Shops and small delivery firms need to send groceries and parcels to nearby customers without a driver. They want an autonomous delivery tricycle: a riderless three-wheeled electric vehicle with a locked hold. It drives on footways and quiet streets, and opens for the customer at the door. We build such vehicles to order, mostly for one customer at a time, about 50 a year. It is a premium product; reliability and easy repair come before price.

A partner supplies the driving software. It needs cameras looking ahead, behind and to both sides. Depots have 48 V chargers. Staff must be able to stop the vehicle from either end, push it with the power off, and take out the battery without lifting the vehicle. The hold stays locked if power fails, but a key still opens it.

We have welding, machining, sheet-metal, coating and assembly shops. Regular suppliers offer castings, forgings, mouldings, extrusions, spinning, bent tube, printed parts, rubber, foam, gears, looms and circuit boards.

| Need | Target or limit |
|---|---|
| Payload | 40 kg |
| Hold | takes a 600 × 400 mm crate (ISO 3394); at least 150 litres |
| Length × width × height, closed | at most 1,700 × 800 × 1,200 mm |
| Empty mass | at most 120 kg |
| Loaded speed on the level | at least 12 km/h |
| Range | at least 30 km |
| Loaded ramp | climb 10 m at 15%, and park on it |
| Emergency stop from top speed | within 4 m |
| Turning round in one sweep | between walls 4 m apart |
| Rated electrical load | 1,200 W at 48 V |
| Hold opens by itself | within 6 s |
| Force to shut it by hand | at most 75 N |
| Camera height | at least 850 mm |
| Weather | IP44, −10 to +40 °C |

# The design

**What the street asks of it**

I budget 92 kg empty, so 132 kg loaded, and size the drives and brakes for 150 kg. Three load cases govern:

- A 15% ramp: 150 × 9.81 × 0.148 = 218 N, or 38 N m at a 176 mm wheel radius. Rolling resistance adds about 5 N m.
- A kerb edge: 1,000 N across the steering axis at the front axle, about 2.5 times that wheel's load.
- A drop off a kerb: three times the static load on the rear wheels, the payload and the battery.

**Where the wheels leave room for a crate**

| Choice | Alternative | Why it loses |
|---|---|---|
| One steered wheel ahead, two driven behind | Two ahead, one behind | A 352 mm rear wheel on the centre line would stand 112 mm above the 240 mm frame top, inside the hold |
| A motor in each rear hub | One motor and a differential | It needs shafts and a gear case under the hold |
| Rigid rear wheels | Sprung rear wheels | The fender stands about 25 mm over the tyre; 40 mm of travel would drive the tyre into it |
| Lid on top | Side door | A door for this crate swings over the footway and serves one side only |

The rear tyres stand 524 mm apart inside, which leaves room for a 496 mm frame and a 460 mm bin. The 643 × 410 mm opening passes the crate with 5 mm to spare at each side. The battery lies low, ahead of the rear wheels. A column over the fork hides the steering drive, and the cameras stand above it at 970 mm.

**Carrying the kerb blow into the frame**

The frame is welded from S235 tube. A 40 × 40 × 3 mm stay joins the head tube to an upright. The kerb blow acts 411 mm from the stay: 411 N m / 4,860 mm³ = 85 MPa.

The steerer is 25 mm thick in its bearings. At the lower one, 369 N m / 1,534 mm³ = 241 MPa. That is above mild steel's yield, so it is 42CrMo4.

Each rear axle is a cantilever, so that a tyre comes off outward. With 55 kg on a wheel, a drop gives 1,620 N × 87 mm = 141 N m. The axle's flats are 17 mm high with a 10 mm bore; 141 N m / 786 mm³ = 179 MPa. This is 42CrMo4 too. These sums leave out notches and fatigue: the stay's welds, the steerer's sharp shoulder and the axle's flats must still be worked out for repeated blows.

The fork has 40 mm of travel inward and 10 mm outward, on springs of 12 N/mm a leg.

**What each axis needs and gets**

| Axis | Needs | Has |
|---|---|---|
| Steering | at most 13 N m to turn the tyre at rest: 0.8 grip × 400 N × 40 mm, about the tyre's half width | 20 N m rated; reducer peak 50 N m |
| Rear wheels together | 43 N m on the ramp | 28 N m rated, 70 N m peak |
| Parking brakes | 38 N m | 2 × 25 N m, applied by springs |
| Lid | 4 kg × 9.81 × 0.42 m = 16 N m | 300 N × 115 mm = 34 N m |
| Lid bolt | half of the seal's 25 N | 80 N on a 1:2 ramp |

The servo stands in line with the steerer behind a 50:1 reducer. An Oldham coupling lets the two shafts stand 0.5 mm out of line, so the reducer's bearings carry no forced bending. Two 32005 taper roller bearings take the road loads.

A spring-return puller works the front drum brake, which gives an estimated 40 N m. Cutting the power therefore applies all three brakes: 90 N m / 0.176 m = 511 N, or 3.4 m/s² at 150 kg. One latching lever at the tail releases all three for pushing.

**A lid that must not fall, trap or be forced**

A self-locking actuator pushes and pulls the lid. Its 140.5 mm stroke at 30 mm/s takes 4.7 s. An overload clutch slips at 500 N, so a hand can shut the lid without power. Tape switches under all four sides stop the closing.

Two dogs swing under a keeper near the hinges, and a bolt holds the tail. The bolt stays locked without power; a key draws it through a cable.

**Materials and processes at 50 a year**

| Pieces | Material | Process and what it asks |
|---|---|---|
| Frame | S235 | sawn and bent tube, welded in a jig; rivet nuts set after coating |
| Side frames, front, deck, skirt, tray | 5052-H32 | laser cut and folded; one thickness per piece |
| Side panels, fenders, lid skin | ABS | vacuum formed; sloping sides |
| Cargo bin | HDPE | rotationally moulded; 1° draft, loose height |
| Column, nose, head, bosses, hub caps | PA12 | powder printed; no tools |
| Steerer, rear axles | 42CrMo4 | turned, keyways milled |
| Motor shells, covers, wheel faces | 6061-T6 | turned from billet, milled |
| Crown, neck, hinges | 6061-T6 | milled |
| Front rim halves | DC01 | spun |
| Coupling hubs; disc | C45; phosphor bronze | turned, milled |
| Gaskets | foam | cut from sheet |

The bin's height is the loosest size. It is screwed down at its floor only. Its rim stops 10 mm under the deck and slides on a 25 mm collar, so the collar still hangs 15 mm into the bin.

Motors, reducer, brakes, bearings, tyres, battery, lock, lid seal, sensors and cased electronics are bought.

**Leads, hoses and water**

Motor leads of 6 and 3 mm leave through the axles' 10 mm bores. The front brake cable hangs in an open loop behind the left leg, with 70 mm of slack for the fork's stroke. The fuses and the control board stand on a rack behind the bin's service cover. A well under the actuator's slot and a cup under the hook's slot drain to the road through hoses.

**Building and repairing it**

1. Weld, drill and coat the frame.
2. Fit the headset, front panel, nose and fork, then the steering drive and column halves.
3. Fit the electronics rack, side frames, battery tray and skirt, then the hub motors and rear tyres.
4. Fit the side panels, lower in the bin, and close the deck.
5. Lower the battery through the hatch in the bin's floor. Fit the lid, then the head.

The battery leaves upward by the same hatch. The rear wheel's face unbolts under its cap, so once the fender is off, a tyre is changed with the motor shut and in place.

**Check against the brief**

The model below still lacks three changes named here, the lid's damper, the steering brake and a cap on the drives' joint power; all must be made before its release.

| Target | Verdict |
|---|---|
| Payload 40 kg | not shown: the axles see 179 MPa in a drop, but the bin's floor round its hatch is still to be worked out, creep included; drop to be tested |
| Crate, 150 litres | met: 643 × 410 mm opening, 171 litres |
| Size | met: 1,505 × 720 × 1,070 mm, of 1,700 × 800 × 1,200 mm |
| Mass 120 kg | budget 92 kg; a sum of the pieces comes nearer 105 kg; to be weighed |
| 12 km/h | met: 226 rpm gives 15 km/h |
| Range 30 km | to be tested; 960 Wh allows 32 Wh/km |
| Ramp | parking met, 50 against 38 N m; the climb exceeds rated torque, so motor heat is to be tested |
| Stop in 4 m | 2.5 m from 15 km/h plus reaction time; to be tested |
| Turning | met: about 3.2 m of 4 m, twice the outer radius at full lock |
| 1,200 W at 48 V | in doubt: drives 1,000 W, the rest about 150 W; that leaves 50 W for losses, and motors usually lose more. Losses to be measured, and the control board must cap the drives' joint power to suit |
| Opens in 6 s | 5.7 s calculated, 1.0 s for the bolt and 4.7 s for the lid; to be tested |
| Shut by hand, 75 N | too close to call: 40 to 60 N down to the seal, where the bolt draws the lid in. Without power the hand must press the seal down too. Foam would press back with 85 N and take up to about 100 N at the grip, so the seal is a rubber lip that presses with 25 N: 60 + 40 × 25/85 = 72 N. That leaves only 3 N, which a clutch that slips 4% late uses up, so its maker must state its spread, the hand force is to be measured, and IP44 tested |
| Cameras 850 mm | met: 970 mm, with one camera facing each way |
| IP44, −10 to +40 °C | to be tested |
| Stops at both ends, pushing, battery, key | met by a button at each end, the tail lever, the hatch and the key cylinder; after the key, lifting the lid against its clutch takes about 100 N |
| 48 V chargers | the socket takes 60 V and 10 A; the chargers' end voltage and current are to be asked of the buyer |
| Price | not costed |

One weak spot stays open: the rigid rear passes every bump to the load, and the buyer has yet to say what shocks the goods must bear. Two more could hurt someone and must go. Wind above about 15 m/s can slip the open lid's clutch and slam the lid on a customer. A damper must slow it, in shutting only, and let go at the seal, where the hand has just 3 N to spare; its drag, still to be worked out, may add at most 15 N, less what the clutch's spread takes, to the hand's 60 N above the seal. The steering has no brake, so it is free without power, even during an emergency stop. Its servo needs a spring-applied one, which the tail lever must also release for pushing; only 11 mm are free above the servo, so the column must grow, for which the height limit leaves 130 mm. The software must slow the vehicle in tight turns, and its side stability is still to be tested. With 110 of 150 kg on the rear wheels, the loaded centre of gravity lies 0.3 m × 110/150 = 0.22 m inside the line from the front wheel to a rear one. I take it as 0.45 m up, which is to be measured; the vehicle then tips at 9.81 × 0.22/0.45 = 4.8 m/s² sideways, and full lock at 15 km/h would ask for 16 m/s². The control board therefore itself caps the speed by the steering angle, and the angle by the speed, at 2 m/s²: 5.3 km/h at full lock, and 7° at 15 km/h. It takes both caps, because the front wheel reaches full lock sooner than the vehicle can slow down.

design.py (build123d, millimetres) builds the pieces and their assembly, and ends with product, the parts list, where each made piece names the folder of its shop programs. Its other words: bodies: what moves as one, the first standing still; joins: how the copies of a body hold; joints: a tree, each at 0 in the pose drawn; stops: copies that meet at the end of a range; loops: pins that close a linkage; couples: gears, screws, belts and cables; rolls: how it runs on the floor; springs: their two ends; cables: drawn only; order: each copy with the way it comes from, and how far; show: about six seconds of the product at work; along: threaded on before the wire is fixed; bends: pressed aside as the other moves; carries: the load of its use; yearly: how many are made in a year; spec: the ratings, loads, sizes and flows of such a product; drives: what moves each axis; tools: tool points with their payload; unit: two parts of one bought reducer or screw. Part 1 of 6:

FILE: design.py
"""Autonomous delivery tricycle: a servo-steered telescopic fork, two hub motors, and a cargo body with a powered lid.

x runs towards the tail, z up; the origin is on the road under the middle of the rear axle.
Sections of turned pieces are lists of (radius, height), or (radius, height, chamfer).
"""
import functools
import math

from build123d import *


def sin(degrees):
    return math.sin(math.radians(degrees))


def cos(degrees):
    return math.cos(math.radians(degrees))


def polar(radius, angles):
    return [(radius * cos(a), radius * sin(a)) for a in angles]


def both(points):
    """Each point, and its mirror image in the second coordinate."""
    return [(a, s * b) for a, b in points for s in SIDES]


SIDES = (-1, 1)  # left, right
CLEAR = {3: 3.4, 4: 4.5, 5: 5.5, 6: 6.6, 8: 9}  # ISO 273 clearance holes
PITCH = {3: 0.5, 4: 0.7, 5: 0.8, 6: 1, 8: 1.25, 10: 1.5}
CLINCH = {4: (5.4, 7.9, 2), 5: (6.4, 8.7, 2), 6: (8.7, 11, 4)}  # hole, body, height
RIVET_NUT = {5: (7, 11, 8), 6: (9, 13, 10)}  # hole, length, small countersunk head
SUNK_HEAD = 8.96  # ISO 10642 M4
INSERT = {3: 5, 4: 6, 5: 8}  # lengths of the heat-set inserts
KEY = 5  # DIN 6885 keys, 5 x 5
KEY_SUNK, KEY_PROUD = 3, 2.3
TIGHT = 0.02  # holes for dowels and seats for bearings (N7) are this much under size
LEAD_IN = 0.5  # the chamfer at the mouth of a milled or reamed bore
P_CLIP_W, P_CLIP_T, P_CLIP_REACH = 12, 1.6, {6: 12, 10: 18}  # from the screw to a loop of that diameter
SEAT_47, SEAT_42, SEAT_32 = ((d - TIGHT) / 2 for d in (47, 42, 32))

# ---------------------------------------------------------------- axes
TYRE_R, TYRE_W = 176, 76
WHEELBASE = 1070
TRACK = 600
RAKE, LEAD = 16, 44  # the axle stands LEAD ahead of the steering axis, which leaves 5 mm of trail
LOCK, HARD_LOCK = 45, 48
DROOP, BUMP = 10, 40
HINGE_X, HINGE_Z, HINGE_Y = -700, 858, 140
LID_OPEN = 80
STEERING_RATIO = 50
PAYLOAD = 40  # kg

# ---------------------------------------------------------------- welded frame
FRAME_LOW, FRAME_Z, FRAME_TOP = 200, 220, 240
FRONT_X, REAR_X = -710, 150
HALF = 248  # the frame's half width
RAIL_Y = 195
CROSS_X = (-230, -70, 70)
FLOOR_BAR, FLOOR_BAR_X = (40, 5), -358  # a flat bar, so that the cables pass under it
RAIL = (20, 40, 2, 3)  # tubes: width, height, wall, corner radius
BEAM = (40, 40, 2, 3)
RISER = (40, 40, 3, 4)
HOOP = (20, 20, 1.5, 2.5)
ARM = (20, 30, 2, 3)
RAIL_L = REAR_X - FRONT_X - BEAM[0]
CROSS_L = 2 * RAIL_Y - RAIL[0]
VENT = 4
HOOP_X = (HINGE_X, REAR_X)
HOOP_TOP, HOOP_R = 832, 60
HOOP_Y = HALF - HOOP[0] / 2
HOOP_SCREW_Z = (280, 480, 680)
HOOP_SLOT, LEG_HOLE, THICK_WASHER = 6, 8, (6.4, 17, 3)  # the sheets take up 3 mm either way between the hoops, and 1 mm in height
WIDE_WASHER = (6.4, 18, 1.6)
RISER_L = HOOP_TOP - HOOP[1] - FRAME_TOP
BAY_X = FRONT_X + RISER[0] / 2  # the rear face of riser and front hoop
STAY_AT, COPE_FROM = 411, 20.5  # up the steering axis, and back from it
ARM_Y, ARM_FRONT = 62, -1005
ARM_SCREW_X = (-992, -750)
MOUNT_T, MOUNT_HALF, MOUNT_UP, MOUNT_DOWN, MOUNT_R = 8, 80, 56, 64, 45
MOUNT_Y = RAIL_Y + RAIL[0] / 2
EAR_T, EAR_R, EAR_ROOT = 4, 12, 25

# ---------------------------------------------------------------- fork; heights run up the steering axis from the axle
LEG_Y = 65
SLIDER_D, SLIDER_BORE, BUSH_SEAT = 35, 28, 31
SLIDER_LOW, SLIDER_TOP = -10, 186
STANCHION_D, STANCHION_BORE, STANCHION_LOW, STANCHION_TOP = 27, 23, 65, 294
CROWN_LOW, CROWN_TOP, CROWN_END_R, CROWN_MID_R = 266, 298, 21, 25
BUSH_LOW, BUSH_TOP = 84, 179
FOOT_TOP, ROD_D, ROD_TOP, PLUG_H, RING_H, CAP_LOW = -4, 10, 99, 12, 4, 284
LEG_THREAD, LEG_PITCH, LEG_THREAD_L = 24, 1, 15
SPRING_D, SPRING_WIRE, SPRING_COILS, SPRING_FREE = 22, 3.5, 20, 196  # 12 N/mm a leg
SPRING_L = CAP_LOW - ROD_TOP
STEERER_SEAT, CROWN_WASHER_T, CROWN_CLIP_Y, CLIP_THREAD = 28, 6, -46, 8
CROWN_MIDDLE = (CROWN_LOW + CROWN_TOP) / 2
LUG_T, LUG_R, LUG_TOP, ANCHOR = 6, 16, 72, (-32, 58)
ARCH_T, ARCH_FRONT, ARCH_W, ARCH_TOP, ARCH_R = 5, -1011, 17, 408, 40
SLIDER = [(SLIDER_BORE / 2, SLIDER_LOW), (SLIDER_D / 2, SLIDER_LOW), (SLIDER_D / 2, SLIDER_TOP, 0.5), (BUSH_SEAT / 2, SLIDER_TOP, 0.5), (BUSH_SEAT / 2, BUSH_LOW), (SLIDER_BORE / 2, BUSH_LOW)]
STANCHION = [(LEG_THREAD / 2, STANCHION_LOW), (STANCHION_D / 2, STANCHION_LOW, 0.5), (STANCHION_D / 2, STANCHION_TOP, 0.5), (LEG_THREAD / 2, STANCHION_TOP), (LEG_THREAD / 2, STANCHION_TOP - LEG_THREAD_L),
             (STANCHION_BORE / 2, STANCHION_TOP - LEG_THREAD_L), (STANCHION_BORE / 2, STANCHION_LOW + LEG_THREAD_L), (LEG_THREAD / 2, STANCHION_LOW + LEG_THREAD_L)]
# The inside of the legs
SLIDER_FOOT = [(CLEAR[6] / 2, SLIDER_LOW - 4), (SLIDER_D / 2, SLIDER_LOW - 4, 1), (SLIDER_D / 2, SLIDER_LOW), (SLIDER_BORE / 2 - 0.2, SLIDER_LOW), (SLIDER_BORE / 2 - 0.2, FOOT_TOP, 0.5), (CLEAR[6] / 2, FOOT_TOP)]
SLIDER_BUSH = [(STANCHION_D / 2 + 0.1, BUSH_LOW), (BUSH_SEAT / 2 + 0.04, BUSH_LOW, 0.5), (BUSH_SEAT / 2 + 0.04, BUSH_TOP), (STANCHION_D / 2 + 0.1, BUSH_TOP, 0.5)]
STOP_PLUG = [(ROD_D / 2 + 0.25, STANCHION_LOW), (LEG_THREAD / 2, STANCHION_LOW, 0.7), (LEG_THREAD / 2, STANCHION_LOW + PLUG_H, 0.7), (ROD_D / 2 + 0.25, STANCHION_LOW + PLUG_H)]
ROD_HEAD = STANCHION_LOW + PLUG_H + RING_H + DROOP
STOP_ROD = [(0, FOOT_TOP), (ROD_D / 2, FOOT_TOP, 0.3), (ROD_D / 2, ROD_HEAD), (11, ROD_HEAD, 0.5), (11, ROD_TOP, 0.5), (0, ROD_TOP)]
FORK_CAP = [(0, CAP_LOW), (LEG_THREAD / 2, CAP_LOW, 0.7), (LEG_THREAD / 2, CROWN_TOP), (15, CROWN_TOP), (15, CROWN_TOP + 4, 1), (0, CROWN_TOP + 4)]
PIN_HOLE, PIN_HOLE_DEEP, PIN_HOLE_R = 3, 3, 8.5  # for a face spanner

# ---------------------------------------------------------------- headset and steering drive
BEARING_32005, BEARING_6005, BEARING_6004, BEARING_6201, SEAL = (25, 47, 15), (25, 47, 12), (20, 42, 12), (12, 32, 10), (32, 47, 7)
HEAD_LOW, HEAD_TOP, HEAD_R = 362, 462, 28
LOWER_BEARING = HEAD_LOW + SEAL[2]
LOWER_SHOULDER, UPPER_BEARING = LOWER_BEARING + BEARING_32005[2], HEAD_TOP - BEARING_32005[2]
FLANGE_R, FLANGE_T, BELL_LOW, BELL_TOP, BELL_R, BELL_BORE_R, PILOT_R = 47.5, 8, 459, 539, 36, 31.5, 20
BELL_ROOF = BELL_TOP - FLANGE_T
BELL_SCREWS = polar(41.5, (0, 90, 180, 270))
REDUCER_SCREWS = polar(26, (0, 90, 180, 270))
MOTOR_SCREWS = polar(35, (45, 135, 225, 315))  # 60 mm servo flange
ENCODER_SCREWS, ENCODER_THREAD = polar(27.5, (45, 225)), 7
ENCODER_H, SHAFT_D, SHAFT_LOW, SHAFT_TOP = 7, 14, 484, 506
# An Oldham coupling: the tongues of two hubs slide crosswise in a bronze disc, and let steerer and reducer stand 0.5 out of line
COUPLING_R, COUPLING_TOP, CROSS_DISC_T, CROSS_DISC_BORE, CROSS_DISC_PLAY, DRIVE_HUB_TOP = 19, 503, 12, 20, 0.3, 530
CROSS_SLOT, CROSS_SLOT_DEEP, TONGUE_W, TONGUE_H = 10, 4.8, 9.96, 4.7
CROSS_DISC_TOP = COUPLING_TOP + CROSS_DISC_T
DRIVE_HUB_LOW = CROSS_DISC_TOP + CROSS_DISC_PLAY
STEERER_KEY, REDUCER_KEY = 495, 520
REDUCER_L, MOTOR_L, SERVO_W = 76, 70, 60
STOP_D, STOP_L, SLEEVE_D, STOP_AT = 10, 30, 14, (SHAFT_LOW + COUPLING_TOP) / 2  # a class 12.9 screw, set against the steerer, swings with its sleeve in a slot of the bell
STOP_SLOT, STOP_FLOOR = 15, 21
STOP_ANGLE = HARD_LOCK - math.degrees((STOP_SLOT - SLEEVE_D) / 2 / BELL_R)
BELL_PORT, BELL_PORT_AT = 14, 482
# One straight bore holds both cups, each against a circlip; it is cut in one set-up with the bell's spigot and the flange's face
BORE_CLIP, BORE_GROOVE_W, SPIGOT_R = (40.5, 49.4, 1.75), 1.85, BELL_BORE_R - 0.03
BORE_GROOVE_D, BORE_CLIPS = 49.5, (LOWER_SHOULDER, UPPER_BEARING - BORE_CLIP[2])
BORE_GROOVES = (BORE_CLIPS[0] + BORE_CLIP[2] - BORE_GROOVE_W, BORE_CLIPS[1])
HEAD_TUBE = [(SEAT_47, HEAD_LOW, 0.5), (HEAD_R, HEAD_LOW, 0.5), (HEAD_R, BELL_LOW - FLANGE_T), (FLANGE_R, BELL_LOW - FLANGE_T, 0.5), (FLANGE_R, BELL_LOW, 0.5), (SPIGOT_R, BELL_LOW), (SPIGOT_R, HEAD_TOP, 0.5),
             (SEAT_47, HEAD_TOP, 0.5)]
STEERER = [(0, CROWN_LOW + 1), (STEERER_SEAT / 2 + 0.025, CROWN_LOW + 1, 1), (STEERER_SEAT / 2 + 0.025, CROWN_TOP), (16, CROWN_TOP), (16, LOWER_BEARING, 0.5), (12.5, LOWER_BEARING), (12.5, HEAD_TOP + 3.5), (12, HEAD_TOP + 4),
           (12, SHAFT_LOW, 1), (SHAFT_D / 2 - 0.01, SHAFT_LOW), (SHAFT_D / 2 - 0.01, SHAFT_TOP, 0.5), (0, SHAFT_TOP)]
# Two taper roller bearings back to back (32 kN static each); the spacer is faced to leave them without play
HEADSET_SPACER = [(12.6, LOWER_SHOULDER), (15, LOWER_SHOULDER, 0.3), (15, UPPER_BEARING, 0.3), (12.6, UPPER_BEARING)]
COUPLING = [(SHAFT_D / 2, SHAFT_LOW, 0.5), (COUPLING_R, SHAFT_LOW, 0.5), (COUPLING_R, COUPLING_TOP + TONGUE_H, 0.5), (SHAFT_D / 2, COUPLING_TOP + TONGUE_H, 0.5)]
COUPLING_DISC = [(CROSS_DISC_BORE / 2, COUPLING_TOP), (COUPLING_R, COUPLING_TOP, 0.5), (COUPLING_R, CROSS_DISC_TOP, 0.5), (CROSS_DISC_BORE / 2, CROSS_DISC_TOP)]
DRIVE_HUB = [(SHAFT_D / 2, DRIVE_HUB_LOW - TONGUE_H, 0.5), (COUPLING_R, DRIVE_HUB_LOW - TONGUE_H, 0.5), (COUPLING_R, DRIVE_HUB_TOP, 0.5), (SHAFT_D / 2, DRIVE_HUB_TOP, 0.5)]
DRIVE_BELL = [(BELL_BORE_R, BELL_LOW, 0.5), (FLANGE_R, BELL_LOW, 0.5), (FLANGE_R, BELL_LOW + FLANGE_T, 0.5), (BELL_R, BELL_LOW + FLANGE_T), (BELL_R, BELL_TOP, 1), (PILOT_R, BELL_TOP, 0.5), (PILOT_R, BELL_ROOF), (BELL_BORE_R, BELL_ROOF)]

# ---------------------------------------------------------------- wheels; heights run outward from the tyre's middle
SEAT_R, LIP_R, BEAD, LIP = 101.5, 114, 27, 31  # rim 2.15 x 8
TYRE_BEAD_R = SEAT_R - 2.1
SPOKE_AT, WINDOW_R, WINDOW_FROM, WINDOW_FLOOR, WINDOW_CORNER, BOSS_R = 97, 96, 58, 13, 8, 68
WINDOW_ANGLES = [SPOKE_AT - 60 + 120 * k for k in range(3)]
VALVE_D, VALVE_AT, VALVE_R, VALVE_TIP = 8, 9, 90, 41
VALVE_GROOVE = (SEAT_R - 3, 27)  # the radius of its middle, and its length
CAP_R, CAP_TOP, CAP_WALL, CAP_SEAT_R, CAP_SEAT, CAP_CATCH = 46, 47, 2.5, 22, 21, 25.5
# The rear rims are split at the windows' floor: the face unbolts under the hub cap, and the tyre comes off with the motor shut and in place
FACE_LOW, FACE_PILOT_R, FACE_SCREWS, FACE_THREAD = WINDOW_FLOOR + 0.1, 40, polar(31, range(0, 360, 60)), 9.5
FLANGE_BACK_R, FLANGE_ROOT = 103, 1.2  # the outer flange keeps its thickness down to its root, which is rounded under the tyre's bead
# The hub motors
BARREL_END, BARREL_R, CAVITY_FLOOR, COVER_IN, COVER_OUT, BOSS_END, DRIVE_R = -33, 86, 6, -39, -44, -65, 31
DRIVE_FLATS, DRIVE_FLATS_L, REGISTER_R = 56, 10, SEAT_R + 0.08
STACK_LOW, STACK_TOP, STATOR_BORE_R, STATOR_R, WEB_LOW, WEB_TOP, CARRIER_END, CARRIER_BORE_R = -30, -2, 50, 77, -14, -6, -32, 43
STATOR_TEETH, MAGNETS = 27, 30
LATCH, LATCH_R = (1.5, 4, 3.2), STATOR_R - 1.6  # the Hall latches lie between the teeth, and read the magnets themselves
LATCH_ANGLES = [360 / STATOR_TEETH * (3 * k + 0.5) for k in (-1, 0, 1)]  # three slots are 240 electrical degrees
PHASE_RING = (53, 59, 0, 4.5)  # the winding's connections: radii and heights
# The outer bearing alone locates the wheel: its rings are held between carrier and nut, and between the shell's shoulder and a lip of the face.
# The inner bearing's bore slides on the axle, with a bowed spring washer in the gap behind it
INNER_BEARING, OUTER_BEARING = -54, 9
ABUT_R, FACE_LIP_TOP, SLIDING_SEAT, BEARING_FLOAT = 18.5, 22.5, 24.98, 1.5
AXLE_SHOULDER = INNER_BEARING - BEARING_FLOAT
HUB_SEAL = AXLE_SHOULDER - 0.5 - SEAL[2]
BOWED_WASHER, SPRING_BITE = (25.4, 31.6, 0.4), 0.2
MOUNT_FACE = MOUNT_Y + MOUNT_T - TRACK / 2
AXLE_END, AXLE_TIP, AXLE_BORE, AXLE_BORE_TO, FLATS_D, FLATS = -119, 34, 10, -24, 22, 17
FLATS_END = MOUNT_FACE - MOUNT_T + 0.5
LEAD_SLOT, LEAD_SLOT_W, LEAD_SLOT_FLOOR, AXLE_KEY, KEY_L = (-42, -17), 8, -2, -3, 18
PHASE_PORT, PHASE_PORT_AT = 24, (30, 0)  # the phase cable crosses the carrier's web aslant
COVER_SCREWS = polar(94, range(0, 360, 60))
BRAKE_SCREWS = polar(50, (0, 180, 270))
BRAKE_R, BRAKE_PLUG_AT = 62, -60
RELEASE_R, RELEASE_AT, RELEASE_W, RELEASE_STOP, RELEASE_TURN = 82, -69, 12, 32, 13  # the brake's release ring, whose arm stands upward
HALL_SCREWS = polar(46.5, (-55, 55))
HALL_R, HALL_IN_R, HALL_PLUG, LATCH_PLUG, BOARD_T = 52, 19, (30, 0), (47, 0), 1.6
POLE_RING, POLE_RING_LOW = (56, 74, 4.5), COVER_IN - 0.7  # centred in a recess, it runs 0.5 from the encoder chip, which reads across 0.8 at most
POLE_SEAT_R = POLE_RING[1] / 2 + 0.05
CARRIER_HOLES, CARRIER_HOLE = polar(30, range(60, 360, 60)), 16
WHEEL_BODY = [(BARREL_R, BARREL_END, 0.5), (SEAT_R, BARREL_END, 1), (SEAT_R, WINDOW_FLOOR, 0.5), (FACE_PILOT_R - 0.03, WINDOW_FLOOR), (FACE_PILOT_R - 0.03, CAP_SEAT, 0.5),
              (SEAT_42, CAP_SEAT, 0.5), (SEAT_42, OUTER_BEARING), (ABUT_R, OUTER_BEARING), (ABUT_R, CAVITY_FLOOR), (BARREL_R - 4, CAVITY_FLOOR), (BARREL_R - 4, STACK_TOP), (BARREL_R, STACK_TOP)]
WHEEL_FACE = [(FACE_PILOT_R, FACE_LOW, 0.5), (SEAT_R, FACE_LOW, 0.5), (SEAT_R, BEAD), (LIP_R, BEAD, 1), (LIP_R, LIP, 1), (FLANGE_BACK_R, LIP), (WINDOW_R + 1, BEAD), (CAP_SEAT_R, BEAD, LEAD_IN),
              (CAP_SEAT_R, CAP_CATCH), (CAP_SEAT_R + 1, CAP_CATCH), (CAP_SEAT_R + 1, FACE_LIP_TOP), (ABUT_R, FACE_LIP_TOP), (ABUT_R, CAP_SEAT), (FACE_PILOT_R, CAP_SEAT)]
MOTOR_COVER = [(SEAT_47, BOSS_END, 0.5), (DRIVE_R, BOSS_END, 1), (DRIVE_R, COVER_OUT), (SEAT_R + 5, COVER_OUT, 2), (SEAT_R + 5, -LIP), (LIP_R, -LIP, 1), (LIP_R, -BEAD, 1), (REGISTER_R, -BEAD, 0.5), (REGISTER_R, BARREL_END),
               (BARREL_R - 2, BARREL_END), (BARREL_R - 2, COVER_IN), (POLE_SEAT_R, COVER_IN, 0.3), (POLE_SEAT_R, POLE_RING_LOW), (20.5, POLE_RING_LOW), (20.5, INNER_BEARING + 12), (SEAT_47, INNER_BEARING + 12)]
REAR_AXLE = [(0, AXLE_END), (8, AXLE_END, 1), (8, FLATS_END), (FLATS_D / 2, FLATS_END, 0.5), (FLATS_D / 2, MOUNT_FACE), (16, MOUNT_FACE, 0.3), (16, AXLE_SHOULDER, 0.3), (SLIDING_SEAT / 2, AXLE_SHOULDER), (SLIDING_SEAT / 2, WEB_LOW, 0.5),
             (10, WEB_LOW), (10, CAP_SEAT - 0.5, 0.5), (8, CAP_SEAT - 0.5), (8, AXLE_TIP, 1), (0, AXLE_TIP)]
STATOR_CARRIER = [(CARRIER_BORE_R, CARRIER_END), (STATOR_BORE_R + 2.5, CARRIER_END, 0.3), (STATOR_BORE_R + 2.5, STACK_LOW), (STATOR_BORE_R - 0.03, STACK_LOW), (STATOR_BORE_R - 0.03, WEB_TOP, 1), (17, WEB_TOP), (17, CAVITY_FLOOR - 1, 0.5),
                  (13.5, CAVITY_FLOOR - 1), (13.5, OUTER_BEARING), (10.01, OUTER_BEARING), (10.01, WEB_LOW, 0.3), (CARRIER_BORE_R, WEB_LOW)]
# The front wheel: two spun rim halves, a hub and a drum
RIM_T, RIM_BEND, RIM_HOLE, DRUM_PILOT = 2.5, 4, 42.5, 42
RIM_BOLTS, HUB_SCREWS = polar(78, range(0, 360, 60)), polar(35, range(0, 360, 60))
DRUM_R, DRUM_WALL, DRUM_TOP = 55, 4, 30  # 110 mm drum
HUB_LOW, HUB_TOP, HUB_R, HUB_FLANGE_R, HUB_FLANGE_T = -32, 22, 20.95, 45, 10
LUG_IN = LEG_Y - LUG_T / 2
FRONT_HUB = [(SEAT_32, HUB_LOW, 0.5), (HUB_R, HUB_LOW, 0.5), (HUB_R, -RIM_T - HUB_FLANGE_T), (HUB_FLANGE_R, -RIM_T - HUB_FLANGE_T, 0.5), (HUB_FLANGE_R, -RIM_T, 0.5), (HUB_R, -RIM_T), (HUB_R, HUB_TOP, 1), (SEAT_32, HUB_TOP, 0.5),
             (SEAT_32, HUB_TOP - 10), (13, HUB_TOP - 10), (13, HUB_LOW + 10), (SEAT_32, HUB_LOW + 10)]
BRAKE_DRUM = [(DRUM_PILOT / 2, RIM_T, 0.5), (DRUM_R + DRUM_WALL, RIM_T, 1), (DRUM_R + DRUM_WALL, DRUM_TOP, 0.5), (DRUM_R, DRUM_TOP, 1), (DRUM_R, RIM_T + DRUM_WALL), (DRUM_PILOT / 2, RIM_T + DRUM_WALL)]
AXLE_HALF, AXLE_PLAIN = 87, 67
AXLE_D = 11.96
FRONT_AXLE = [(0, -AXLE_HALF), (6, -AXLE_HALF, 1), (6, -AXLE_PLAIN), (AXLE_D / 2, -AXLE_PLAIN), (AXLE_D / 2, AXLE_PLAIN), (6, AXLE_PLAIN), (6, AXLE_HALF, 1), (0, AXLE_HALF)]
HUB_SPACER = [(6.1, HUB_LOW + 10), (9, HUB_LOW + 10, 0.3), (9, HUB_TOP - 10, 0.3), (6.1, HUB_TOP - 10)]
AXLE_SPACER = [(6.1, -LUG_IN), (9, -LUG_IN, 1), (9, HUB_LOW, 0.3), (6.1, HUB_LOW)]
PLATE_R, CAM_AT, LEVER_END, CABLE_STOP, LEVER_W, LEVER_TURN = 66, (-36, 27), (-73, -24), (10, -54), 44, 12
# The brake's puller stands beside the steering drive, parallel to the steering axis, and its nose points down the fork
PULLER_X, PULLER_NOSE, PULLER_AT, PULLER_L, PULLER_W, PULLER_T, PULLER_STROKE = 70, 451, 480, 96, 36, 32, 25
BRACKET_T, BRACKET_SCREW_X = 3, (62, 112)
PULLER_Y = -RISER[0] / 2 - BRACKET_T - PULLER_T / 2
PULLER_SCREWS = [(PULLER_X - 11, PULLER_AT + 10), (PULLER_X + 11, PULLER_AT + 60)]

# ---------------------------------------------------------------- body
SHEET = 2
SKIN_Y = HALF + SHEET  # the plane of the side panels' rims
BODY = (-810, 232, 112, 834)  # front, rear, bottom, top
BODY_R = (65, 90, 70, 70)  # top front, bottom front, bottom rear, top rear
FIELD, FIELD_R = (-530, 148, 495, 779), 38  # the flat side field
DISH = 110  # the depth of a side panel
PANEL_SHEET, PANEL_WALL, PANEL_GAP = 4, 3.6, 0.3
ARCH_X, ARCH_Z, WHEEL_ARCH_R, ARCH_TIP_R = -263, 392, 205, 16
FLOOR_END, SEAM_X = -218, -709
SEAM_COVER, SEAM_NOTCH, SEAM_COVER_T = (SEAM_X - 15, SEAM_X + 23), (SEAM_X + 3.5, 94), 1.5
PAN_T, PAN_Y = 1.5, HALF - 2
PAN_LOW = FRAME_LOW - PAN_T
ARCH_LINER_T, ARCH_LINER_FROM, ARCH_LINER_TO = 1.5, 150, 220
BOSS_D, BOSS_PAD = 16, 34  # the bonded bosses inside the side panels
TOP_BOSSES, ARCH_BOSSES = [(-480, 745), (-150, 745), (85, 745)], [(60, 435)]
ACCESS_D = 16  # plugged holes in the liner lead to the screws of these bosses
SILL_BOSSES, FRONT_BOSSES = [(-620, 170), (-340, 170)], [(-755, 380), (-755, 680)]
FLANGE_Y, FRONT_SCREW_Z, TAIL_SCREW_Z = 232, (300, 660), (450, 700)
FRAME_WINDOWS = [(-660, 110, 470, 715), (-660, -310, 215, 435)]
BUMPER = [(226, 235), (238, 215), (238, 175), (185, 112), (150, 112), (120, TYRE_R)]
SKIRT_X, SKIRT_KNEE, SKIRT_SCREWS = 204, 138, [(186, 358), (186, 166)]
FENDER_R, FENDER_IN_R, FENDER_DEEP, FENDER_SHOULDER, FENDER_LOW, FENDER_TIP, FENDER_BRIM = 207, 144, 104, 34, 10, 226, (231, 213, 190)
FENDER_SHEET, FENDER_WALL = 4, 2.8
FENDER_SCREWS = polar(221, (20, 38, 142, 160))
BELLY, BELLY_LOW, BELLY_Y, BELLY_FLANGE, BELLY_VENT = (-742, -380), 93, 190, 242, 20
BELLY_SCREWS = both([(x, 226) for x in (-690, -600, -510, -420)])
FLOOR_SCREWS = both([(-270, 226)])
HATCH = (-716, -384, 182)  # the opening through which the battery stands in its tray
COLUMN_SLOT_Y, COLUMN_SLOT_Z = 75, 482
LAMP_Z, LAMP_L, LAMP_W, LAMP_OUT, LAMP_HOLE = 698, 117, 22, 19, 9
GROMMETS, GROMMET_D = [(-138, 142), (138, 142)], 28  # the membranes that close round the cables are left out
LINER, LINER_Y, LINER_WALL, LINER_DRAFT = (-562, 136), 230, 3.5, 1
# The liner is screwed down at its floor only. Its rim stays 10 under the deck, and slides on a collar that hangs into it:
# moulded 6 taller or shorter, and 2.5 taller when hot, it neither touches the deck nor leaves the collar
LINER_TOP, LINER_HOLE = HOOP_TOP - 10, 12
DECK_COLLAR_T, DECK_COLLAR_H, MOUTH_PLAY, DECK_SLIDE = 1.5, 25, 2, 4
LINER_RIBS_X, LINER_RIBS_Y, RIB_R, RIB_DEEP = (-400, -213, -26), (-75, 75), 45, 7
LINER_R, LINER_EDGE, LINER_SCREW_Y, FLOOR_RIBS = 36, 10, 120, (-310, -140, 25)
SERVICE_Z, SERVICE_HALF, SERVICE_LAP, SERVICE_T = 526, (165, 239), 25, 1.5  # the opening to the front bay: height, half width and half height
SERVICE_SCREWS = [(s * (SERVICE_HALF[0] + 13), k * (SERVICE_HALF[1] + 12)) for k in (-1, 0, 1) for s in SIDES]
OPENING, OPENING_Y = (-535, 108), 205  # passes a 600 x 400 crate (ISO 3394)
RAM_SLOT_X, RAM_SLOT_Y, RAM_SLOT_R, OPENING_R, SPINE_NOTCH = -651, 34, 20, 30, (8, 794)
DECK_SCREWS = both([(REAR_X, 150)])  # into the rear hoop

# ---------------------------------------------------------------- column and head
COLUMN_Y, COLUMN_REAR = 110, SEAM_X + 3
COLUMN_X, COLUMN_KNEE, COLUMN_KNEE_R, COLUMN_LOW, COLUMN_TOP, NOSE_LOW = -1048, 728, 130, 472, 842, 213
COLUMN_CHAMFER = [(COLUMN_Y, 798), (COLUMN_Y - 7, 817), (COLUMN_Y - 22, COLUMN_TOP)]
COLUMN_EDGE, FLARE_L, FLARE_W, FLARE_TOP, SHELL = 9, 40, 20, 790, 3
COLUMN_SCREWS, NOSE_SCREWS = both([(520, 112), (720, 112)]), both([(310, 80), (440, 80)])  # height, y
POCKET_X, POCKET_Y = -858, 98  # the fork's room in the nose
HEADLAMP_Y, HEADLAMP_Z = 50, 790
TOP_T, TOP_Y = 8, 88
TOP_SCREWS = both([(-1025, 68)])
NECK_X, NECK_L, NECK_W, NECK_R, NECK_WALL, NECK_TOP = -920, 136, 110, 36, 5, 934
NECK_LOW = COLUMN_TOP + TOP_T
NECK_SCREWS = both([(-53, 40), (53, 40)])
NECK_DOWELS = [(-43, -46.5), (43, 46.5)]
BOWL = [(NECK_TOP, -992, -809, 80), (955, -1013, -795, 91), (976, -1028, -785, 99), (997, -1037, -778, 105)]  # height, front, rear, half width
DOME_AT, DOME, DOME_TILT, DOME_LOW = (-898, 980), (147, 113, 84), 15, 999
DOME_SCREWS = both([(-987, 66), (-827, 66)])
CARRIER_Z, CARRIER_T, CARRIER_X, CARRIER = 955, 3, -903, (99, 81)
LENS_D, LENS_Z = 14, 970
CAMERAS = [(-992, 0, 180), (-910, -66, 270), (-910, 66, 90), (-817, 0, 0)]  # x, y, heading
CAMERA_EAR, GASKET_T = 17, 3
IMU_X, HUB_X, TRUNK_X, TRUNK_HOLE, ANTENNA_AT = -957, -867, -922, 22, (-925, 1050)

# ---------------------------------------------------------------- lid
LID, LID_Y, LID_TOP, LID_R = (-678, 170), 236, 845, 30
LID_BASE, LID_LOW = 831, 839.5  # the skin as formed, and as trimmed: its rim stays 3 above the safety edges
LID_CROWN, LID_LIP, CROWN_Y, CROWN_Z = (-618, -112), (120, 163), 205, 853
LID_SHEET, LID_WALL, LID_FRAME_T = 3, 2.8, 3
LID_FRAME_Z = LID_TOP - LID_WALL - LID_FRAME_T
LID_FRAME_END, LID_WINDOWS, LID_WINDOW_Y = 158, [(-520, -290), (-260, -30)], (25, 185)
LID_BEAM, LID_BEAM_X, LID_BEAM_L = (60, 4), -608, 320  # a flat bar from hinge to hinge, which stays above the deck
SPINE_T, SPINE_END, SPINE_TIES, TIE_HOLE = 6, 60, (-470, -290, -110), 5
HOOP_UNDER = HOOP_TOP - HOOP[1]
HOOK_X, HOOK_Y, HOOK_LOW, HOOK_SLOT = 162, 20, 782, (160, 170, 22)  # the lid's hook and its slot in the deck
HOOK_RAMP = (8, 4)  # run and rise; over it the bolt draws the lid down into its seal
LOCK_CASE, LOCK_Z, BOLT_D, BOLT_TIP, BOLT_STROKE = (142, 178, -105, -28, 775), 799, 12, -4, 20  # front, rear, left, right, underside
LOCK_SCREWS, LOCK_PLUG, KEY_CYLINDER = [(REAR_X, -90), (REAR_X, -40)], (170, -65), (-160, 720)
LID_SENSOR = (HOOK_X + LID_FRAME_T / 2, 0)  # under the hook
LID_CABLE_HOLE, SKIN_CABLE_HOLE = 12, 22
LID_SEAL_W, LID_SEAL_FOOT, SEAL_LIP = 12, 1.5, 2.5  # width, the foot's thickness, and the lip's, measured level
# The shut lid's frame lies on two rests, 2.7 above the safety edges
REST_D, REST_H, REST_FLOOR = 16, LID_FRAME_Z - BODY[3], 2
LID_REST = [(CLEAR[5] / 2, 0), (REST_D / 2, 0), (REST_D / 2, REST_H, 0.5), (5, REST_H), (5, REST_FLOOR), (CLEAR[5] / 2, REST_FLOOR)]
EDGE, END_EDGE_L, SIDE_EDGE_L = (12, 2.5), 450, 820  # the safety edges under all four sides of the lid: width and height, and lengths
EDGE_X, EDGE_Y, EDGE_LEAD, EDGE_STUB = (-675, 135), 231, 10, 4
# Two dogs, arcs about the hinge, swing under a keeper as the lid shuts: with the hinges undone it still can't be lifted
DOG_R, DOG_ANGLE, DOG_T, DOG_Y, DOG_FOOT, KEEPER_L = (58, 72), 72, 6, 24, -606, 110
KEEPER_X = HINGE_X + HOOP[0]
HINGE_W, LEAF_W, LEAF_PLAY, KNUCKLE_R, PIN_D = 48, 16, 0.3, 11, 8
HINGE_SCREW_Y, HINGE_EAR, HINGE_EAR_T = 31, 38, 5
LEAF_SCREW_X, LEAF_END = (-660, -645), -620
RAM_FOOT, RAM_EYE, CLEVIS_W = (-630, 515), (-590, 816), 24
# A well under the actuator's slot and a cup under the hook's slot drain to the road through two hoses
WELL, WELL_Y, WELL_Z, WELL_WALL, WELL_SCREW_Y, WELL_LEAD = (BAY_X, LINER[0] - 6), 50, (700, HOOP_TOP - 2), 2, 42, (-652, 780)
WELL_HOLE_X, WELL_HOLE, WELL_COLLAR, BOOT_TOP, RAM_TUBE_D = -618.5, 66, 12, 765, 30
BOOT_WALL, BOOT_CUFF, COLLAR_BARB, TIE = 1, 8, (1.5, 4.2), (4.8, 1.3)  # the barb's height and length; a cable tie's width and thickness
HOOK_CUP = (151, 177, 27.5, HOOP_UNDER - 2)  # front, rear, half width, top
WELL_DRAIN, CUP_DRAIN, DRAINS = (-678, -38), (166, 20), [(-700, -110), (180, 30)]
SPIGOT, HOSE_D, DRAIN_HOLE = (6.4, 4, 12), 8, 12  # the spigots' diameter, bore and length
GRIP, POD, HORN_Y, HORN_W, HORN_FRONT = (24, 862, 17), (80, 870, 27), 110, 26, -38  # x, z, radius
HANDLE_SCREWS = both([(8, HORN_Y), (30, HORN_Y)])
COLLAR_D, SKIN_SLIDE, SKIN_PLAY, HANDLE_WASHER_T = 7, 2.5, 0.2, 1.5  # the skin grows 0.045 mm a kelvin more than the frame, and slides on it

# ---------------------------------------------------------------- electrics
# The battery is lifted out upward by its grip, through a hatch in the liner's floor, with the robot on its wheels
BATTERY, BATTERY_X, BATTERY_GRIP = (130, 270, 130), -452, (56, 110, 28, 16)  # the grip's recess: length, width, depth, and its bar
PAD, PAD_SHEET, PAD_T = (70, 230), 8, 5.5
FLOOR_HATCH, HATCH_LAP, HATCH_T, HATCH_SEAL_T, HATCH_SEAL_FITTED = (-526, -382, 166), (14, 24), 2, 3, 2
HATCH_SCREWS = both([(BATTERY_X + s * 50, FLOOR_HATCH[2] + 11) for s in SIDES])
STRAP_X, STRAP_W, STRAP_SCREW_Y = [BATTERY_X + s * 45 for s in SIDES], 30, 152
CHOCK, CHOCK_SCREWS = (26, 200, 16), both([(16, 70)])  # the angles that stop the battery fore and aft: foot, length, height
HEAT_PLATE, HEAT_X, HEAT_T = (156, 360), -304, 3
RACK_Y, RACK_Z, RACK_SCREW_Z = 246, (250, 480), (330, 430)
BOARD, BOARD_AT, BOARD_LIFT = (170, 110), (130, 418), 8
BOARD_SCREWS = [(u, v) for u in (-80, 0, 80) for v in (-50, 50)]
BOARD_PLUGS = {"supply": (-66, -41), "battery CAN": (-26, -41), "wheel CAN": (-12, -41), "steering CAN": (12, -41), "rear loom": (50, -41),
               "steering stop": (72, -12), "wheel stop": (72, 0), "right sonar": (72, 12), "left sonar": (72, 24),
               "contactor": (-69, 41), "computer": (-55, 41), "lid switch": (-44.5, 41), "lid edges": (-27.5, 41), "lid actuator": (-6, 41), "brake puller": (14, 41), "front stop": (32, 41),
               "headlamps": (50, 41), "sounder": (66, 41)}
# The diameters of their leads; the four safety edges share a plug
BOARD_LEADS = {"supply": 4, "battery CAN": 4, "wheel CAN": 4, "steering CAN": 4, "rear loom": 7, "steering stop": 3, "wheel stop": 3, "right sonar": 3, "left sonar": 3,
               "contactor": 3, "computer": 4, "lid switch": 3, "lid edges": 2.5, "lid actuator": 4, "brake puller": 5, "front stop": 5, "headlamps": 3, "sounder": 3}
EDGE_PINS = (-7.5, -2.5, 2.5, 7.5)
# A cover shuts the board in against the rack. The plugs go in through its windows, which a sheet of foam closes round the leads
BOARD_COVER, BOARD_ROOM, COVER_WALL, COVER_POST, COVER_FOAM, COVER_FOAM_FITTED = (180, 120), 20, 2, 7, 3, 2
COVER_WINDOWS = [(-77, 71, 36.5, 45.5), (-72, 72, -45.5, -36.5), (65, 79, -17, 29)]
COVER_TOP = BOARD_T + BOARD_ROOM + COVER_WALL
# Cased units: length, width, height, and their screws
UNITS = {
    "Wheel driver": ((130, 76, 38), both([(-55, 28), (55, 28)])),
    "Main fuse": ((76, 44, 30), [(-30, 0), (30, 0)]),
    "Contactor": ((76, 52, 56), [(-30, 0), (30, 0)]),
    "Bus block": ((76, 110, 26), [(-30, 0), (30, 0)]),
    "Computer": ((170, 110, 46), both([(-70, 40), (70, 40)])),
    "Modem": ((80, 60, 24), [(-28, 0), (28, 0)]),
    "Converter": ((74, 64, 30), [(-26, 0), (26, 0)]),
    "Steering driver": ((104, 70, 32), [(-40, 0), (40, 0)]),
    "Junction box": ((100, 36, 30), [(-38, 0), (38, 0)]),
}
LOW_BAY = {"Wheel driver": both([(-315, 138)])}  # x, y
RACK = {"Computer": [(-130, 415)], "Modem": [(-180, 300)], "Converter": [(-80, 300), (80, 300)], "Steering driver": [(174, 300)],
        "Main fuse": [(0, 284)], "Bus block": [(0, 364)], "Contactor": [(0, 450)]}  # y, z
# Height and y on the front panel; the stop buttons stand proud at hand height (ISO 13850)
FRONT_STOP, MAIN_SWITCH, CHARGE_SOCKET, SOUNDER, FRONT_SONARS = (700, 185), (600, 185), (530, 185), (440, 185), both([(360, 185)])
# y and height on the tail and its skirt
REAR_STOP, JUNCTION, FREEWHEEL_AT, REAR_SONARS = (180, 735), (110, 320), (-60, 290), [(-190, 355), (190, 355)]
FREEWHEEL_CASE, FREEWHEEL_SCREWS, FREEWHEEL_DRUM, FREEWHEEL_ARM, FREEWHEEL_TURN = (72, 48, 30), [(-44, 0), (44, 0)], 12, 85, 90
PANEL_HOLE, SONAR_D, RELEASE_CABLE = 22.3, 16, 4
# Sockets: x and y on the unit's top, or x, y, z and the way that they face
SOCKETS = {
    "Battery": {name: (-BATTERY[0] / 2, y, 100, (-1, 0, 0)) for name, y in (("plus", -16), ("minus", 0), ("charge", -40), ("data", 104))},
    "Wheel driver": {"power": (-45, 0), "CAN in": (-10, 20), "CAN out": (20, -20), "stop in": (15, 20), "stop out": (42, -20), "phases": (65, -5, 25, (1, 0, 0)), "sensors": (65, 6, 25, (1, 0, 0))},
    "Main fuse": {"in": (-16, -11), "out": (16, -11), "charge in": (16, 11), "charge out": (-16, 11)},
    "Contactor": {"in": (18, -10), "out": (-18, -10), "tap": (0, -10), "coil": (10, 9)},
    "Bus block": {"drive": (-18, 30), "live": (0, 30), "minus": (0, -43), "left": (-24, -36), "right": (24, -36), "steering": (22, 14), "12 V": (-22, -14), "24 V": (22, -14)},
    "Computer": {"power": (50, -38), "modem": (-50, -38), "board": (60, 30), "head": (0, 35)},
    "Modem": {"net": (0, 12), "antenna": (-18, -16)},
    "Converter": {"in": (-12, 18), "out": (14, 18)},
    "Steering driver": {"power": (-35, -18), "CAN": (-35, 18), "stop": (-10, 18), "motor": (38, 18), "feedback": (14, 18), "encoder": (38, -18)},
    "Junction box": {"loom": (-18, 0), "right sonar": (-38, 9), "right brake": (-38, -9), "freewheel": (20, 0), "left sonar": (38, 9), "left brake": (38, -9),
                     **{name: (18 * k - 36, 18, 15, (0, 1, 0)) for k, name in enumerate(("right lamp", "stop", "lid sensor", "lock", "left lamp"))}},
    "Camera": {"link": (-2, 0)},
    "Inertial unit": {"link": (0, -10)},
    "Head hub": {"front": (-22, 8), "left": (0, -18), "right": (0, 18), "rear": (14, 0), "inertial": (-22, -18), "antenna": (-10, -4), "trunk": (2, 4)},
}
SOCKET_D, SOCKET_H = 9, 6
CAMERA, IMU, HEAD_HUB = (22, 24, 24), (24, 52, 16), (62, 54, 20)


# ================================================================ helpers
piece = functools.cache
LOW = (Align.CENTER, Align.CENTER, Align.MIN)
HIGH = (Align.CENTER, Align.CENTER, Align.MAX)
UP, DOWN, FORE, AFT, LEFT, RIGHT = (0, 0, 1), (0, 0, -1), (-1, 0, 0), (1, 0, 0), (0, -1, 0), (0, 1, 0)


def spot(origin, z_dir=UP, x_dir=None):
    """A place whose z axis points along z_dir."""
    return Location(Plane(origin=origin, x_dir=x_dir, z_dir=z_dir))


def level(z):
    return Plane.XY.offset(z)


def chamfered(section):
    """The corners of a section, each chamfer as two points."""
    points = []
    for k, corner in enumerate(section):
        here = Vector(*corner[:2])
        if len(corner) == 2:
            points.append(here)
        else:
            points += [here + (Vector(*section[n % len(section)][:2]) - here).normalized() * corner[2] for n in (k - 1, k + 1)]
    return [(p.X, p.Y) for p in points]


def outline(corners, plane=Plane.XY):
    """A sketch through corners (u, v) or (u, v, fillet radius)."""
    with BuildSketch(plane) as s:
        with BuildLine():
            Polyline([c[:2] for c in corners], close=True)
        make_face()
        for c in corners:
            if len(c) == 3:
                fillet(s.vertices().sort_by_distance((c[0], c[1], 0))[0], c[2])
    return s.sketch


def rectangle(u0, u1, v0, v1, radius=0, plane=Plane.XY):
    return outline([(u, v, radius) if radius else (u, v) for u, v in ((u0, v0), (u1, v0), (u1, v1), (u0, v1))], plane)


def folded(line, thickness, plane):
    """The section of bent sheet that lies to the left of a line of corners (u, v, inside bend radius)."""
    points, near, far = [Vector(*c[:2]) for c in line], [], []
    ways = [(b - a).normalized() for a, b in zip(points, points[1:])]
    for k, point in enumerate(points):
        before, after = ways[max(k - 1, 0)], ways[min(k, len(ways) - 1)]
        mitre = Vector(-before.Y - after.Y, before.X + after.X) / (1 + before.dot(after))
        across, left_turn = point + mitre * thickness, before.cross(after).Z > 0
        radii = [(line[k][2] + thickness * outside,) if len(line[k]) == 3 else () for outside in (left_turn, not left_turn)]
        near.append((point.X, point.Y, *radii[0]))
        far.append((across.X, across.Y, *radii[1]))
    return outline(near + far[::-1], plane)


def push(sketch, way, start, end, mode=Mode.ADD):
    """Extrudes a sketch from start to end along a direction."""
    extrude(Pos(Vector(way) * start) * sketch, amount=end - start, dir=way, mode=mode)


def spin(section, mode=Mode.ADD):
    revolve(outline(chamfered(section), Plane.XZ), Axis.Z, mode=mode)


def rod(d, z0, z1, at=((0, 0),), mode=Mode.ADD):
    with Locations([(x, y, z0) for x, y in at]):
        Cylinder(d / 2, z1 - z0, align=LOW, mode=mode)


def block(x0, x1, y0, y1, z0, z1, mode=Mode.ADD):
    with Locations((x0, y0, z0)):
        Box(x1 - x0, y1 - y0, z1 - z0, align=Align.MIN, mode=mode)


def on(points, z, way=UP):
    return [spot((x, y, z), way) for x, y in points]


def drill(places, d, depth):
    """Holes that enter at the places, against their z axes."""
    with Locations(places):
        Cylinder(d / 2, depth, align=HIGH, mode=Mode.SUBTRACT)


def slots(places, d, length, depth):
    """Holes drawn out by length along their places' x axes."""
    for at in places:
        with BuildSketch(Plane(at)) as s:
            SlotCenterToCenter(length, d)
        extrude(s.sketch, amount=-depth, mode=Mode.SUBTRACT)


def countersink(places, d):
    """90 degrees, and d across at the mouth."""
    with Locations(places):
        Cone(0, d / 2, d / 2, align=HIGH, mode=Mode.SUBTRACT)


def nut_seats(places, d, depth):
    """Holes in which rivet nuts lie flush."""
    hole, _, head = RIVET_NUT[d]
    drill(places, hole, depth)
    countersink(places, head)


def pointed(places, d, depth):
    """Blind holes that end in the point of a 140 degree drill."""
    drill(places, d, depth)
    with Locations([at * Pos(0, 0, -depth) for at in places]):
        Cone(0, d / 2, d / 2 * sin(20) / cos(20), align=HIGH, mode=Mode.SUBTRACT)


def tapped(places, d, depth):
    """Blind tapped holes; the drill goes three pitches deeper."""
    drill(places, d, depth)
    pointed(places, d - PITCH[d], depth + 3 * PITCH[d])


def insert_holes(places, d):
    drill(places, d + 1, INSERT[d] + 2.5)

def key_seat(radius, at, length):
    """A keyway in the +x side of a shaft along z."""
    with BuildSketch(Plane.YZ.offset(radius - KEY_SUNK)) as s:
        with Locations((0, at)):
            SlotOverall(length, KEY, rotation=90)
    extrude(s.sketch, amount=KEY_SUNK + 1, mode=Mode.SUBTRACT)


def keyway(bore, z0, z1):
    block(0, bore / 2 + KEY_PROUD, -KEY / 2, KEY / 2, z0, z1, Mode.SUBTRACT)


def tube_section(size, plane=Plane.XY):
    width, height, wall, radius = size
    with BuildSketch(plane) as s:
        RectangleRounded(width, height, radius)
        RectangleRounded(width - 2 * wall, height - 2 * wall, radius - wall, mode=Mode.SUBTRACT)
    return s.sketch


def turned(section):
    with BuildPart() as p:
        spin(section)
    return p.part


def mirrored(part, plane=Plane.XZ):
    with BuildPart() as p:
        add(part)
        mirror(about=plane, mode=Mode.REPLACE)
    return p.part


FORK = Location((-WHEELBASE + LEAD * cos(RAKE), 0, TYRE_R - LEAD * sin(RAKE)), (0, RAKE, 0))
FRONT_WHEEL = spot((-WHEELBASE, 0, TYRE_R), LEFT, AFT)
HUBS = [spot((0, s * TRACK / 2, TYRE_R), (0, s, 0), (-s, 0, 0)) for s in SIDES]
STAY = FORK * Pos(0, 0, STAY_AT)
STAY_L = (FRONT_X - RISER[0] / 2 - STAY.position.X) / cos(RAKE)


# ================================================================ the welded frame
def cut_tube(size, length, vents=(), nuts=(), d=None):
    """A tube along x, centred on the origin, with vent holes down through it and seats for rivet nuts."""
    with BuildPart() as p:
        extrude(tube_section(size, Plane.YZ), amount=length / 2, both=True)
        if vents:
            drill(vents, VENT, size[1])
        if nuts:
            nut_seats(nuts, d, size[2] + 1)
    return p.part


ARM_L = HOOP_X[0] - HOOP[0] / 2 - ARM_FRONT
ARM_MIDDLE = ARM_FRONT + ARM_L / 2
CROSS_NUTS = [(s * LINER_SCREW_Y, 0) for s in SIDES]
# section, length, vent holes, rivet nuts, their thread
TUBES = {
    "Side rail": (RAIL, RAIL_L, on([(0, 0)], RAIL[1] / 2), [], None),
    "End member": (BEAM, 2 * HALF, [], [], None),
    "Cross member": (RAIL, CROSS_L, [], on(CROSS_NUTS, RAIL[1] / 2) + on(CROSS_NUTS, -RAIL[1] / 2, DOWN), 6),
    "Riser": (RISER, RISER_L, [], [], None),
    "Dog keeper": (HOOP, KEEPER_L, [], [spot((s * WELL_SCREW_Y, -HOOP[0] / 2, 0), LEFT) for s in SIDES], 5),
    "Mast arm": (ARM, ARM_L, [], on([(x - ARM_MIDDLE, 0) for x in ARM_SCREW_X], ARM[1] / 2), 5),
}


@piece
def make_side_rail():
    return cut_tube(*TUBES["Side rail"])


@piece
def make_end_member():
    return cut_tube(*TUBES["End member"])


@piece
def make_cross_member():
    return cut_tube(*TUBES["Cross member"])


@piece
def make_floor_bar():
    with BuildPart() as p:
        Box(CROSS_L, *FLOOR_BAR)
    return p.part


@piece
def make_riser():
    return cut_tube(*TUBES["Riser"])


@piece
def make_mast_arm():
    return cut_tube(*TUBES["Mast arm"])


@piece
def make_dog_keeper():
    return cut_tube(*TUBES["Dog keeper"])


PULLER_HOLES = [spot((x, -RISER[0] / 2, 0), LEFT) for x in BRACKET_SCREW_X]


@piece
def make_head_stay():
    """Coped to the head tube, and mitred to the riser."""
    with BuildPart() as p:
        extrude(tube_section(RISER, Plane.YZ), amount=STAY_L + RISER[1])
        split(bisect_by=Plane(origin=(STAY_L, 0, 0), z_dir=(cos(RAKE), 0, sin(RAKE))), keep=Keep.BOTTOM)
        rod(2 * HEAD_R, -RISER[1], RISER[1], mode=Mode.SUBTRACT)
        block(0, COPE_FROM, -RISER[0], RISER[0], -RISER[1], RISER[1], Mode.SUBTRACT)
        nut_seats(PULLER_HOLES, 5, RISER[2] + 1)
    return p.part


@piece
def make_head_tube():
    with BuildPart() as p:
        spin(HEAD_TUBE)
        for low in BORE_GROOVES:
            rod(BORE_GROOVE_D, low, low + BORE_GROOVE_W, mode=Mode.SUBTRACT)
        drill(on(BELL_SCREWS, BELL_LOW), 5, FLANGE_T)
        tapped(on(ENCODER_SCREWS, HEAD_TOP), 3, ENCODER_THREAD)
    return p.part


LEG_HOLES = [spot((0, s * HALF, z), (0, s, 0)) for s in SIDES for z in HOOP_SCREW_Z]
RACK_HOLES = [spot((HOOP[0] / 2, s * HOOP_Y, z), AFT) for s in SIDES for z in RACK_SCREW_Z]
# places of rivet nuts, their thread
FRONT_HOOP_HOLES = [(LEG_HOLES, 6), (RACK_HOLES, 5), (on(both([(0, HINGE_Y + s * HINGE_SCREW_Y) for s in SIDES]), HOOP_TOP), 5)]
REAR_HOOP_HOLES = [(LEG_HOLES, 6), (on([(0, y) for _, y in DECK_SCREWS], HOOP_TOP), 5), (on([(0, y) for _, y in LOCK_SCREWS], HOOP_UNDER, DOWN), 5)]


def hoop(holes):
    top = HOOP_TOP - HOOP[1] / 2
    with BuildPart() as p:
        with BuildLine(Plane.YZ) as path:
            FilletPolyline((-HOOP_Y, FRAME_TOP), (-HOOP_Y, top), (HOOP_Y, top), (HOOP_Y, FRAME_TOP), radius=HOOP_R)
        sweep(tube_section(HOOP, Plane(origin=(0, -HOOP_Y, FRAME_TOP))), path.line)
        for places, d in holes:
            nut_seats(places, d, HOOP[2] + 2.5)
    return p.part


@piece
def make_front_hoop():
    return hoop(FRONT_HOOP_HOLES)


@piece
def make_rear_hoop():
    return hoop(REAR_HOOP_HOLES)


def flatted(d, across):
    with BuildSketch() as s:
        Circle(d / 2)
        Rectangle(d + 1, across, mode=Mode.INTERSECT)
    return s.sketch


@piece
def make_wheel_mount():
    """The flats of its hole take the motor's torque."""
    with BuildPart() as p:
        push(outline([(-MOUNT_HALF, -MOUNT_DOWN, MOUNT_R), (MOUNT_HALF, -MOUNT_DOWN, MOUNT_R), (MOUNT_HALF, MOUNT_UP, 5), (-MOUNT_HALF, MOUNT_UP, 5)]), UP, 0, MOUNT_T)
        push(flatted(FLATS_D + 0.3, FLATS + 0.3), UP, 0, MOUNT_T, Mode.SUBTRACT)
        drill(on(BRAKE_SCREWS, MOUNT_T), CLEAR[6], MOUNT_T)
    return p.part


@piece
def make_actuator_ear():
    root = BAY_X - EAR_ROOT - RAM_FOOT[0]
    with BuildPart() as p:
        push(outline([(root, -22, 3), (EAR_R, -EAR_R, EAR_R - 2), (EAR_R, EAR_R, EAR_R - 2), (root, 22, 3)]), UP, -EAR_T / 2, EAR_T / 2)
        drill(on([(0, 0)], EAR_T / 2), PIN_D + 0.25, EAR_T)
    return p.part


# ================================================================ fork and steering
CROWN_THREAD = 18


@piece
def make_steerer():
    with BuildPart() as p:
        spin(STEERER)
        tapped(on([(0, 0)], CROWN_LOW + 1, DOWN), 8, CROWN_THREAD)
        key_seat(SHAFT_D / 2, STEERER_KEY, KEY_L)
        key_seat(STEERER_SEAT / 2, CROWN_MIDDLE, KEY_L)
    return p.part
